We keep hearing the same complaint from chromatography labs: people filter samples into 2 mL autosampler vials and have nothing decent to stand them in on the bench or in the fridge. I'd like our own 50-position vial rack. The vials are 11.6 mm across and 32 mm tall, about 5 g full, with 11 mm caps, and the accepted hole for them is 12.0 to 12.5 mm over its whole depth. A vial mustn't lean more than 4 degrees. Leave at least 14 mm of it standing out and 5 mm between caps, so fingers can get hold.

It has to fit a 200 x 105 mm patch of shelf, be no taller than 25 mm empty, weigh under 100 g, and be carried full in one hand. Snapping on a cap puts up to 70 N straight down on one vial, and a nervous hand squeezes with maybe 100 N. Drips should stay in the rack, not on the shelf: water, ethanol, methanol, acetonitrile. It gets rinsed, wiped with dilute bleach and sometimes autoclaved empty at 121 °C. It also lives in freezers at -20 °C and will get knocked off a 900 mm bench while empty. Racks should stack, both empty and full of capped vials. You must be able to count your way to a position and notice when the rack is the wrong way round.

Figure on 50,000 a year, at no more than €1.50 each out of the door with tooling spread over two years. We're a normal labware plastics firm: a toolroom, CNC machines, moulding presses, thermoforming, sheet cutting, printing and a small assembly bench, plus outside suppliers for metalwork, rubber and extrusions.

# The design

**What the vials and hands ask for**

Fifty full vials weigh 250 g, about 2.5 N, so carrying them is easy. The loads that size the rack are local: 70 N down on one vial, worst in the middle of the rack, and 100 N squeezed across it. The rack must also catch drips, drain after rinsing, and survive 121 °C empty.

**Five rows of ten**

Caps of 11 mm with 5 mm between them need a pitch of at least 16 mm. I take 17 mm, for a reason that comes from the tool below. With 12 mm from the outer well centres to the edge, five rows of ten come to 177 x 92 mm. Six rows would be 5 x 17 + 24 = 109 mm wide, over the 105 mm limit and a worse handful.

**Block, tray or hollow shell**

A solid block with 50 blind holes is simple, but at this size it weighs about 230 g in polypropylene, and drilling 50 holes in each of 50,000 racks won't fit €1.50. Two perforated plates on spacers would be light, but drips run through and there is something to assemble.

A thermoformed tray is cheap to tool. However, drawing a 15 mm well at 17 mm pitch stretches the sheet to about three times its area. A 1.5 mm sheet then averages 0.5 mm, and a floor that thin would see 3 x 70 / (4π x 0.5²) = 67 MPa under a cap push, far past yield.

So the rack is one hollow injection moulding: a 2 mm deck and skirt, with a closed cup hanging from the deck round each well. It weighs 84 g and needs no fasteners or assembly.

**Polypropylene, in an impact grade**

Acetonitrile attacks ABS, and polystyrene softens well below 121 °C. Polypropylene takes the solvents as drips, the bleach and the autoclave, and it is cheap. Plain homopolymer turns brittle in a freezer, so I choose an impact copolymer.

**The well**

The bore is 12.4 mm at the deck. Half a degree of draft over 15 mm narrows it to 12.14 mm at the floor, inside the accepted hole. One degree would end at 11.88 mm, too tight.

Depth settles the lean. The vial has 0.27 mm of play a side at the floor and 0.39 mm under the mouth, over about 13.7 mm between contacts: some 2.8 degrees. A 10 mm well would allow about 4.6. At 15 mm deep, 17 mm of vial still stands out. An R0.8 mouth guides the vial in.

The floor is 1.2 mm thick, matching the cup wall that feeds it. As a clamped disc under an even 70 N it sees 3 x 70 / (4π x 1.2²) = 12 MPa.

**Webs that turn each column into a beam**

Without ties, a cap push in the middle would have to be carried by the deck alone. Short webs therefore join the five cups of each column to each other and to both long skirts: six per column, 60 in all. They are 1.4 mm thick at the root, 1.0 mm at the edge and 15 mm deep, so they reach just past the well floors.

Take one column carrying the whole 70 N, standing on its two skirts. At the web beside the middle cup, the 17 mm strip of deck plus web has a section modulus of about 84 mm³. The stress is 35 N x 36.5 mm / 84 mm³ = 15 MPa, against roughly 25 MPa at yield. Webs 10 mm deep would have about 46 mm³ and see 28 MPa.

The same webs prop the long skirts against a squeezing hand. None run lengthwise, since those would close off pockets between the cups. Eleven open channels remain, and they drain when the rack stands on a long side.

**Stacking, empty and full**

On an empty rack, a closed lip round the deck sits inside the skirt of the rack above and stops it sliding and turning. The lip is 0.7 mm high, with 0.5 mm of play a side, or 0.35 mm at its root radius. Four ridges at the corners would locate a rack as well, but with legs of 5.8 mm they would leave about 160 mm of each long side open to drips. The upper rim rests on the deck. Cups end 2.3 mm above the rim, so they touch nothing below.

On a full rack that lip is out of reach, so the caps do the locating. Each cup wall carries on 2.5 mm below its floor and forms a 12.2 mm seat for an 11 mm cap. A 0.5 mm chamfer opens the seat to 13.3 mm, which catches a cap up to 1.1 mm off centre. The cap bears on the underside of the floor.

**Finding a position**

A tick stands beside each row and column, in the right and front margins only. The front row has a pointer at the corner well, A1, instead of a tick. Turned round, the rack shows its marks on the wrong sides. The ticks run along the edge, in the 1.3 mm of flat deck between the well mouths and the lip. They are 2.8 mm long, so if they pointed at their wells they would cut through the lip. The pointer sits in the corner, where there is more room. The marks are sunk 0.2 mm, so that a cloth passes over them. They are moulded in, so there is no printing to pay for.

**What the mould asks**

At 50,000 a year, a single-cavity, two-plate tool without slides makes sense. Everything draws straight up or down, and the tool parts at the standing rim, so no line crosses a visible face.

- Cups are 15 mm across at the deck. The 17 mm pitch leaves 2 mm of steel between them.
- Skirt and cups have 1 degree of draft, webs 0.75.
- Web roots are 0.7 of the deck thickness, to limit sink marks on top.
- The sprue feeds the underside of the deck between four middle cups. The farthest flow is about 104 mm across and 19 mm down the skirt. A 4 mm stub remains, with room round it for a 5 mm drill to trim it, and it is out of sight while the rack stands on its rim.

**From press to bag**

There are no bought parts and nothing to assemble. The rack is moulded, its sprue is nipped off and the stump drilled back in a jig, and it cools lying flat. Samples are tried with a plug gauge, a flat plate and a second rack, then the racks are bagged.

**Check against the brief**

- Fifty vials in 12.0 to 12.5 mm holes: met as drawn, 12.14 to 12.4 mm from the rounded mouth down to the 0.4 mm radius at the floor, where the vial's own rounded heel sits. With 0.1 mm to spare at the top and 0.14 mm at the floor, the scatter in shrinkage has yet to be worked out.
- Lean: met, about 2.8 degrees of the 4 allowed.
- Finger room: met with vials standing flat, 17 mm standing out (14 asked) and at least 5.4 mm between caps (5 asked). Two neighbours leaning fully towards each other would leave only about 3.4 mm. Whether that counts is a question for the buyer; if so, the pitch must grow to 18.6 mm.
- Size: met, 177 x 92 x 21.7 mm over the lip, within 200 x 105 x 25 mm.
- Mass: met, 84 g against 100 g.
- One-hand carry: met, 3.3 N full, gripped across 92 mm.
- Cap push of 70 N: met by calculation, 15 MPa in the webs and 12 MPa in the floor, with yield at roughly 25 MPa.
- Squeeze of 100 N across the width: to be tested; I estimate about 17 MPa. The end skirts have no webs, on the grounds that one hand can't span 177 mm.
- Drips and solvents: partly met. Polypropylene bears the drips, the closed wells hold what runs into them, and the lip stands in the way of what runs down the vials and across the deck. A drip that lands on the 2 mm of deck outside the lip can still run off onto the shelf. To stop it, the lip must move out to the edge and the rim above be stepped to suit. Whether 0.7 mm is high enough has to be tried with all four liquids, since water beads on polypropylene and can stand higher than that. The wells must be turned over to empty.
- Autoclave, freezer and 900 mm drop: to be tested. The rack should lie flat and empty in the autoclave.
- Stacking empty: fits as drawn, but isn't shown until the warp of the long skirts is worked out against the 0.35 mm free at the lip's root. A lip only 0.7 mm high won't hold a rack that is lifted or tipped.
- Stacking full: met only with vials of one height, spread to the corners and standing flat. A fully leaning vial puts its cap about 1.3 mm off, more than the seat catches. This stays open: the lead-in must widen from 13.3 to at least 13.6 mm.
- Finding a position: met by counting. There are no letters or numbers to read. Whether people notice bare ticks on the wrong sides of a turned rack has to be tried.
- €1.50: not costed. Material, press time and a tool spread over 100,000 racks must be priced before release. One material, one moulding, no slides, no print and no assembly all serve it.

Two things need watching on first shots. Warp of the whole rack isn't worked out and could make it rock, or bow a long skirt inward onto the lip of the rack below. The junctions of deck, cup and web are thicker than the walls round them and may sink slightly just below a well mouth.

design.py (build123d, millimetres) builds the pieces and their assembly, and ends with product, the parts list, where each made piece names the folder of its shop programs. Its other words: bodies: what moves as one, the first standing still; order: each copy with the way it comes from, and how far; carries: the load of its use; yearly: how many are made in a year; spec: the ratings, loads, sizes and flows of such a product.

FILE: design.py
"""Stackable rack for fifty 2 mL autosampler vials: one polypropylene moulding."""
from math import radians, tan

from build123d import *


# Wells: the standard "vial 12x32 hole", 12.0 to 12.5 across from lead-in to floor
COLUMNS, ROWS = 10, 5
PITCH = 17
BORE = 12.4
WELL_DEPTH = 15
WELL_DRAFT = 0.5
MOUTH_R = 0.8
FLOOR_R = 0.4

# Deck and skirt, measured at the standing rim
MARGIN = 12  # from the outer wells' centres
LENGTH = (COLUMNS - 1) * PITCH + 2 * MARGIN
WIDTH = (ROWS - 1) * PITCH + 2 * MARGIN
HEIGHT = 21
CORNER_R = 3.5
EDGE_R = 0.8
SKIRT_DRAFT = 1

# Underside
WALL = 2  # deck and skirt
CUP_WALL = 1.3  # at the deck
FLOOR = 1.2  # as thick as the cup wall that feeds it
CUP_DRAFT = 1  # cups and cap seats
ROOT_R = 0.5  # where skirt, cups and webs meet the deck
WEB = 1.4  # at its root
WEB_DEPTH = 15  # just past the well floors, which take the webs' pull
WEB_DRAFT = 0.75
WEB_END_R = 0.6  # where a web meets a cup or the skirt
WEB_EDGE_R = 0.35
GATE_D, GATE_HEIGHT = 4, 1.5  # between four middle cups
DRILL_POINT = 118

# Index: a tick beside each row and column; row A's is a pointer at well A1
MARK_LENGTH = 2.8
MARK_WIDTH = 0.6
MARK_DEPTH = 0.2  # sunk, so that a cloth passes over them
MARK_DRAFT = 20
MARK_OFFSET = 7.6  # from the well's centre, between its mouth and the lip
POINTER_OFFSET = 6.05  # from the well's centre along both axes, into the corner

# Stacking on a filled rack: a seat under each cup takes the 11 mm cap of a "vial 12x32"
SEAT_D = 12.2
SEAT_DEPTH = 2.5
SEAT_LEAD_IN = 0.5
SEAT_R = 0.4

# Lip round the deck: keeps drips in and, on an empty rack, stands inside the skirt of the rack above
STACK_PLAY = 0.5  # a side
LIP_WIDTH = 1.1
LIP_HEIGHT = 0.7
LIP_CORNER_R = 2  # on its outside
LIP_EDGE_R = 0.3
LIP_ROOT_R = 0.15
LIP_DRAFT = 5

CEILING_Z = HEIGHT - WALL
FLOOR_Z = HEIGHT - WELL_DEPTH
SEAT_Z = FLOOR_Z - FLOOR
CUP_Z = SEAT_Z - SEAT_DEPTH
GATE = (0, PITCH / 2, CEILING_Z - GATE_HEIGHT)
ON_BASE = (Align.CENTER, Align.CENTER, Align.MIN)


def at_height(shapes, z):
    """Those of the edges or faces whose centres lie at height z."""
    return shapes.filter_by_position(Axis.Z, z - 0.01, z + 0.01)


def make_rack():
    wells = GridLocations(PITCH, PITCH, COLUMNS, ROWS)
    with BuildPart() as rack:
        # Deck and skirt
        with BuildSketch():
            RectangleRounded(LENGTH, WIDTH, CORNER_R)
        extrude(amount=HEIGHT, taper=SKIRT_DRAFT)
        fillet(at_height(rack.edges(), HEIGHT), EDGE_R)

        # Hollow underside
        with BuildSketch():
            RectangleRounded(LENGTH - 2 * WALL, WIDTH - 2 * WALL, CORNER_R - WALL)
        extrude(amount=CEILING_Z, taper=SKIRT_DRAFT, mode=Mode.SUBTRACT)

        # A cup hangs from the deck round each well
        cup_radius, cup_height, slope = BORE / 2 + CUP_WALL, CEILING_Z - CUP_Z, tan(radians(CUP_DRAFT))
        with Locations((0, 0, CUP_Z)), Locations(wells.locations):
            Cone(cup_radius - cup_height * slope, cup_radius, cup_height, align=ON_BASE)

        # The stub of the sprue, with the point of the drill that takes the rest off
        with Locations(GATE):
            Cylinder(GATE_D / 2, GATE_HEIGHT, align=ON_BASE)
            Cone(GATE_D / 2, 0, GATE_D / 2 / tan(radians(DRILL_POINT / 2)), align=ON_BASE, mode=Mode.SUBTRACT)

        # Webs tie each column of cups into a beam from skirt to skirt; the channels between columns stay open to rinse
        with BuildSketch(Plane.XZ) as webs:
            with Locations((0, CEILING_Z - WEB_DEPTH / 2)), GridLocations(PITCH, 0, COLUMNS, 1):
                Trapezoid(WEB, WEB_DEPTH, 90 - WEB_DRAFT, rotation=180)
            fillet(webs.vertices().group_by(Axis.Y)[0], WEB_EDGE_R)
        extrude(amount=(WIDTH - WALL) / 2, both=True)
        web_ends = at_height(rack.edges(), CEILING_Z - (WEB_DEPTH - WEB_EDGE_R) / 2)
        fillet(web_ends, WEB_END_R)
        fillet(at_height(rack.edges(), CEILING_Z), ROOT_R)

        # Cap seats with a chamfered lead-in
        with Locations((0, 0, CUP_Z)), Locations(wells.locations):
            Cone(SEAT_D / 2 + SEAT_DEPTH * slope, SEAT_D / 2, SEAT_DEPTH, align=ON_BASE, mode=Mode.SUBTRACT)
        chamfer(at_height(rack.edges(Select.LAST), CUP_Z), SEAT_LEAD_IN)
        fillet(at_height(rack.edges(), SEAT_Z), SEAT_R)

        # Blind wells with a rounded lead-in
        with Locations((0, 0, FLOOR_Z)), Locations(wells.locations):
            Cone(BORE / 2 - WELL_DEPTH * tan(radians(WELL_DRAFT)), BORE / 2, WELL_DEPTH, align=ON_BASE, mode=Mode.SUBTRACT)
        fillet(at_height(rack.edges(Select.LAST), HEIGHT), MOUTH_R)
        floors = at_height(rack.faces(), FLOOR_Z).filter_by(lambda face: face.normal_at().Z > 0)
        fillet(floors.edges(), FLOOR_R)

        # A closed lip round the deck
        inset = WALL + STACK_PLAY
        lip_length, lip_width = LENGTH - 2 * inset, WIDTH - 2 * inset
        with BuildSketch(Plane.XY.offset(HEIGHT)):
            RectangleRounded(lip_length, lip_width, LIP_CORNER_R)
            RectangleRounded(lip_length - 2 * LIP_WIDTH, lip_width - 2 * LIP_WIDTH, LIP_CORNER_R - LIP_WIDTH, mode=Mode.SUBTRACT)
        extrude(amount=LIP_HEIGHT, taper=LIP_DRAFT)
        fillet(at_height(rack.edges(Select.LAST), HEIGHT), LIP_ROOT_R)
        fillet(at_height(rack.edges(), HEIGHT + LIP_HEIGHT), LIP_EDGE_R)

        # Index marks in the right and front margins, without their letters and numbers; A1 is the front right well
        x, y = LENGTH / 2 - MARGIN, MARGIN - WIDTH / 2
        with BuildSketch(Plane.XY.offset(HEIGHT)):
            with Locations((x + POINTER_OFFSET, y - POINTER_OFFSET)):
                Triangle(a=MARK_LENGTH, b=MARK_LENGTH, C=60, align=Align.CENTER, rotation=45)
            with Locations((x + MARK_OFFSET, PITCH / 2)), GridLocations(0, PITCH, 1, ROWS - 1):
                SlotOverall(MARK_LENGTH, MARK_WIDTH, rotation=90)
            with Locations((0, y - MARK_OFFSET)), GridLocations(PITCH, 0, COLUMNS, 1):
                SlotOverall(MARK_LENGTH, MARK_WIDTH)
        extrude(amount=MARK_DEPTH, dir=(0, 0, -1), taper=MARK_DRAFT, mode=Mode.SUBTRACT)
    return rack.part


if __name__ == "__main__":
    assembly = Compound(children=[
        Location((0, 0, 0)) * make_rack(),  # Rack-1
    ])

MIDDLE_WELL = [PITCH / 2, 0, FLOOR_Z]
SKIRT_GRIP = [0, -WIDTH / 2, HEIGHT / 2]
TEMPERATURES = [-20, 121]  # from a freezer to an autoclave, where it lies empty

product = {
    "name": "50-position rack for 2 mL autosampler vials",
    "yearly": 50000,
    "pieces": {"Rack": {"folder": "rack", "material": "PP", "finish": "#2a2a90 plastic"}},  # an impact copolymer
    "bodies": {"rack": ["Rack-1"]},
    "order": [{"put": ["Rack-1"]}],
    "carries": [{"on": ["Rack-1"], "newtons": 2.5}],  # fifty full vials
    "spec": {
        "size": [LENGTH, WIDTH, HEIGHT + LIP_HEIGHT],
        "grams": 84,
        "mates": [["Rack-1", "vial 12x32 hole"]],
        "wetted": ["Rack-1"],  # by drips and washing; the sample stays in its vial
        "meets": ["water", "ethanol", "methanol", "acetonitrile", "bleach", "autoclave"],
        "range_c": TEMPERATURES,
        "celsius": TEMPERATURES,
        "drop_mm": 900,  # off a bench
        "loads": [{"on": "Rack-1", "newtons": 70, "way": [0, 0, -1], "at": MIDDLE_WELL}],  # a cap is snapped onto a vial
        "acts": [
            {"act": "vial into hole", "mate": "vial 12x32", "from": WELL_DEPTH, "to": 0, "hold": "Rack-1", "at": MIDDLE_WELL,
             "by": ["weight"], "curve": [[WELL_DEPTH, -0.04], [0, -0.04]], "source": "worked"},
            {"act": "tube from hole", "mate": "vial 12x32", "from": 0, "to": WELL_DEPTH, "hold": "Rack-1", "at": MIDDLE_WELL,
             "by": ["weight"], "curve": [[0, 0.05], [WELL_DEPTH, 0.04]], "source": "worked"},
            # The empty rack, off a bench or off another rack's lip; a full one takes 3.3 N
            {"act": "lift", "mate": "bench", "from": 0, "to": 50, "grip": "Rack-1", "at": SKIRT_GRIP,
             "by": ["weight"], "curve": [[0, 0.8], [50, 0.8]], "source": "worked"},
        ],
    },
}
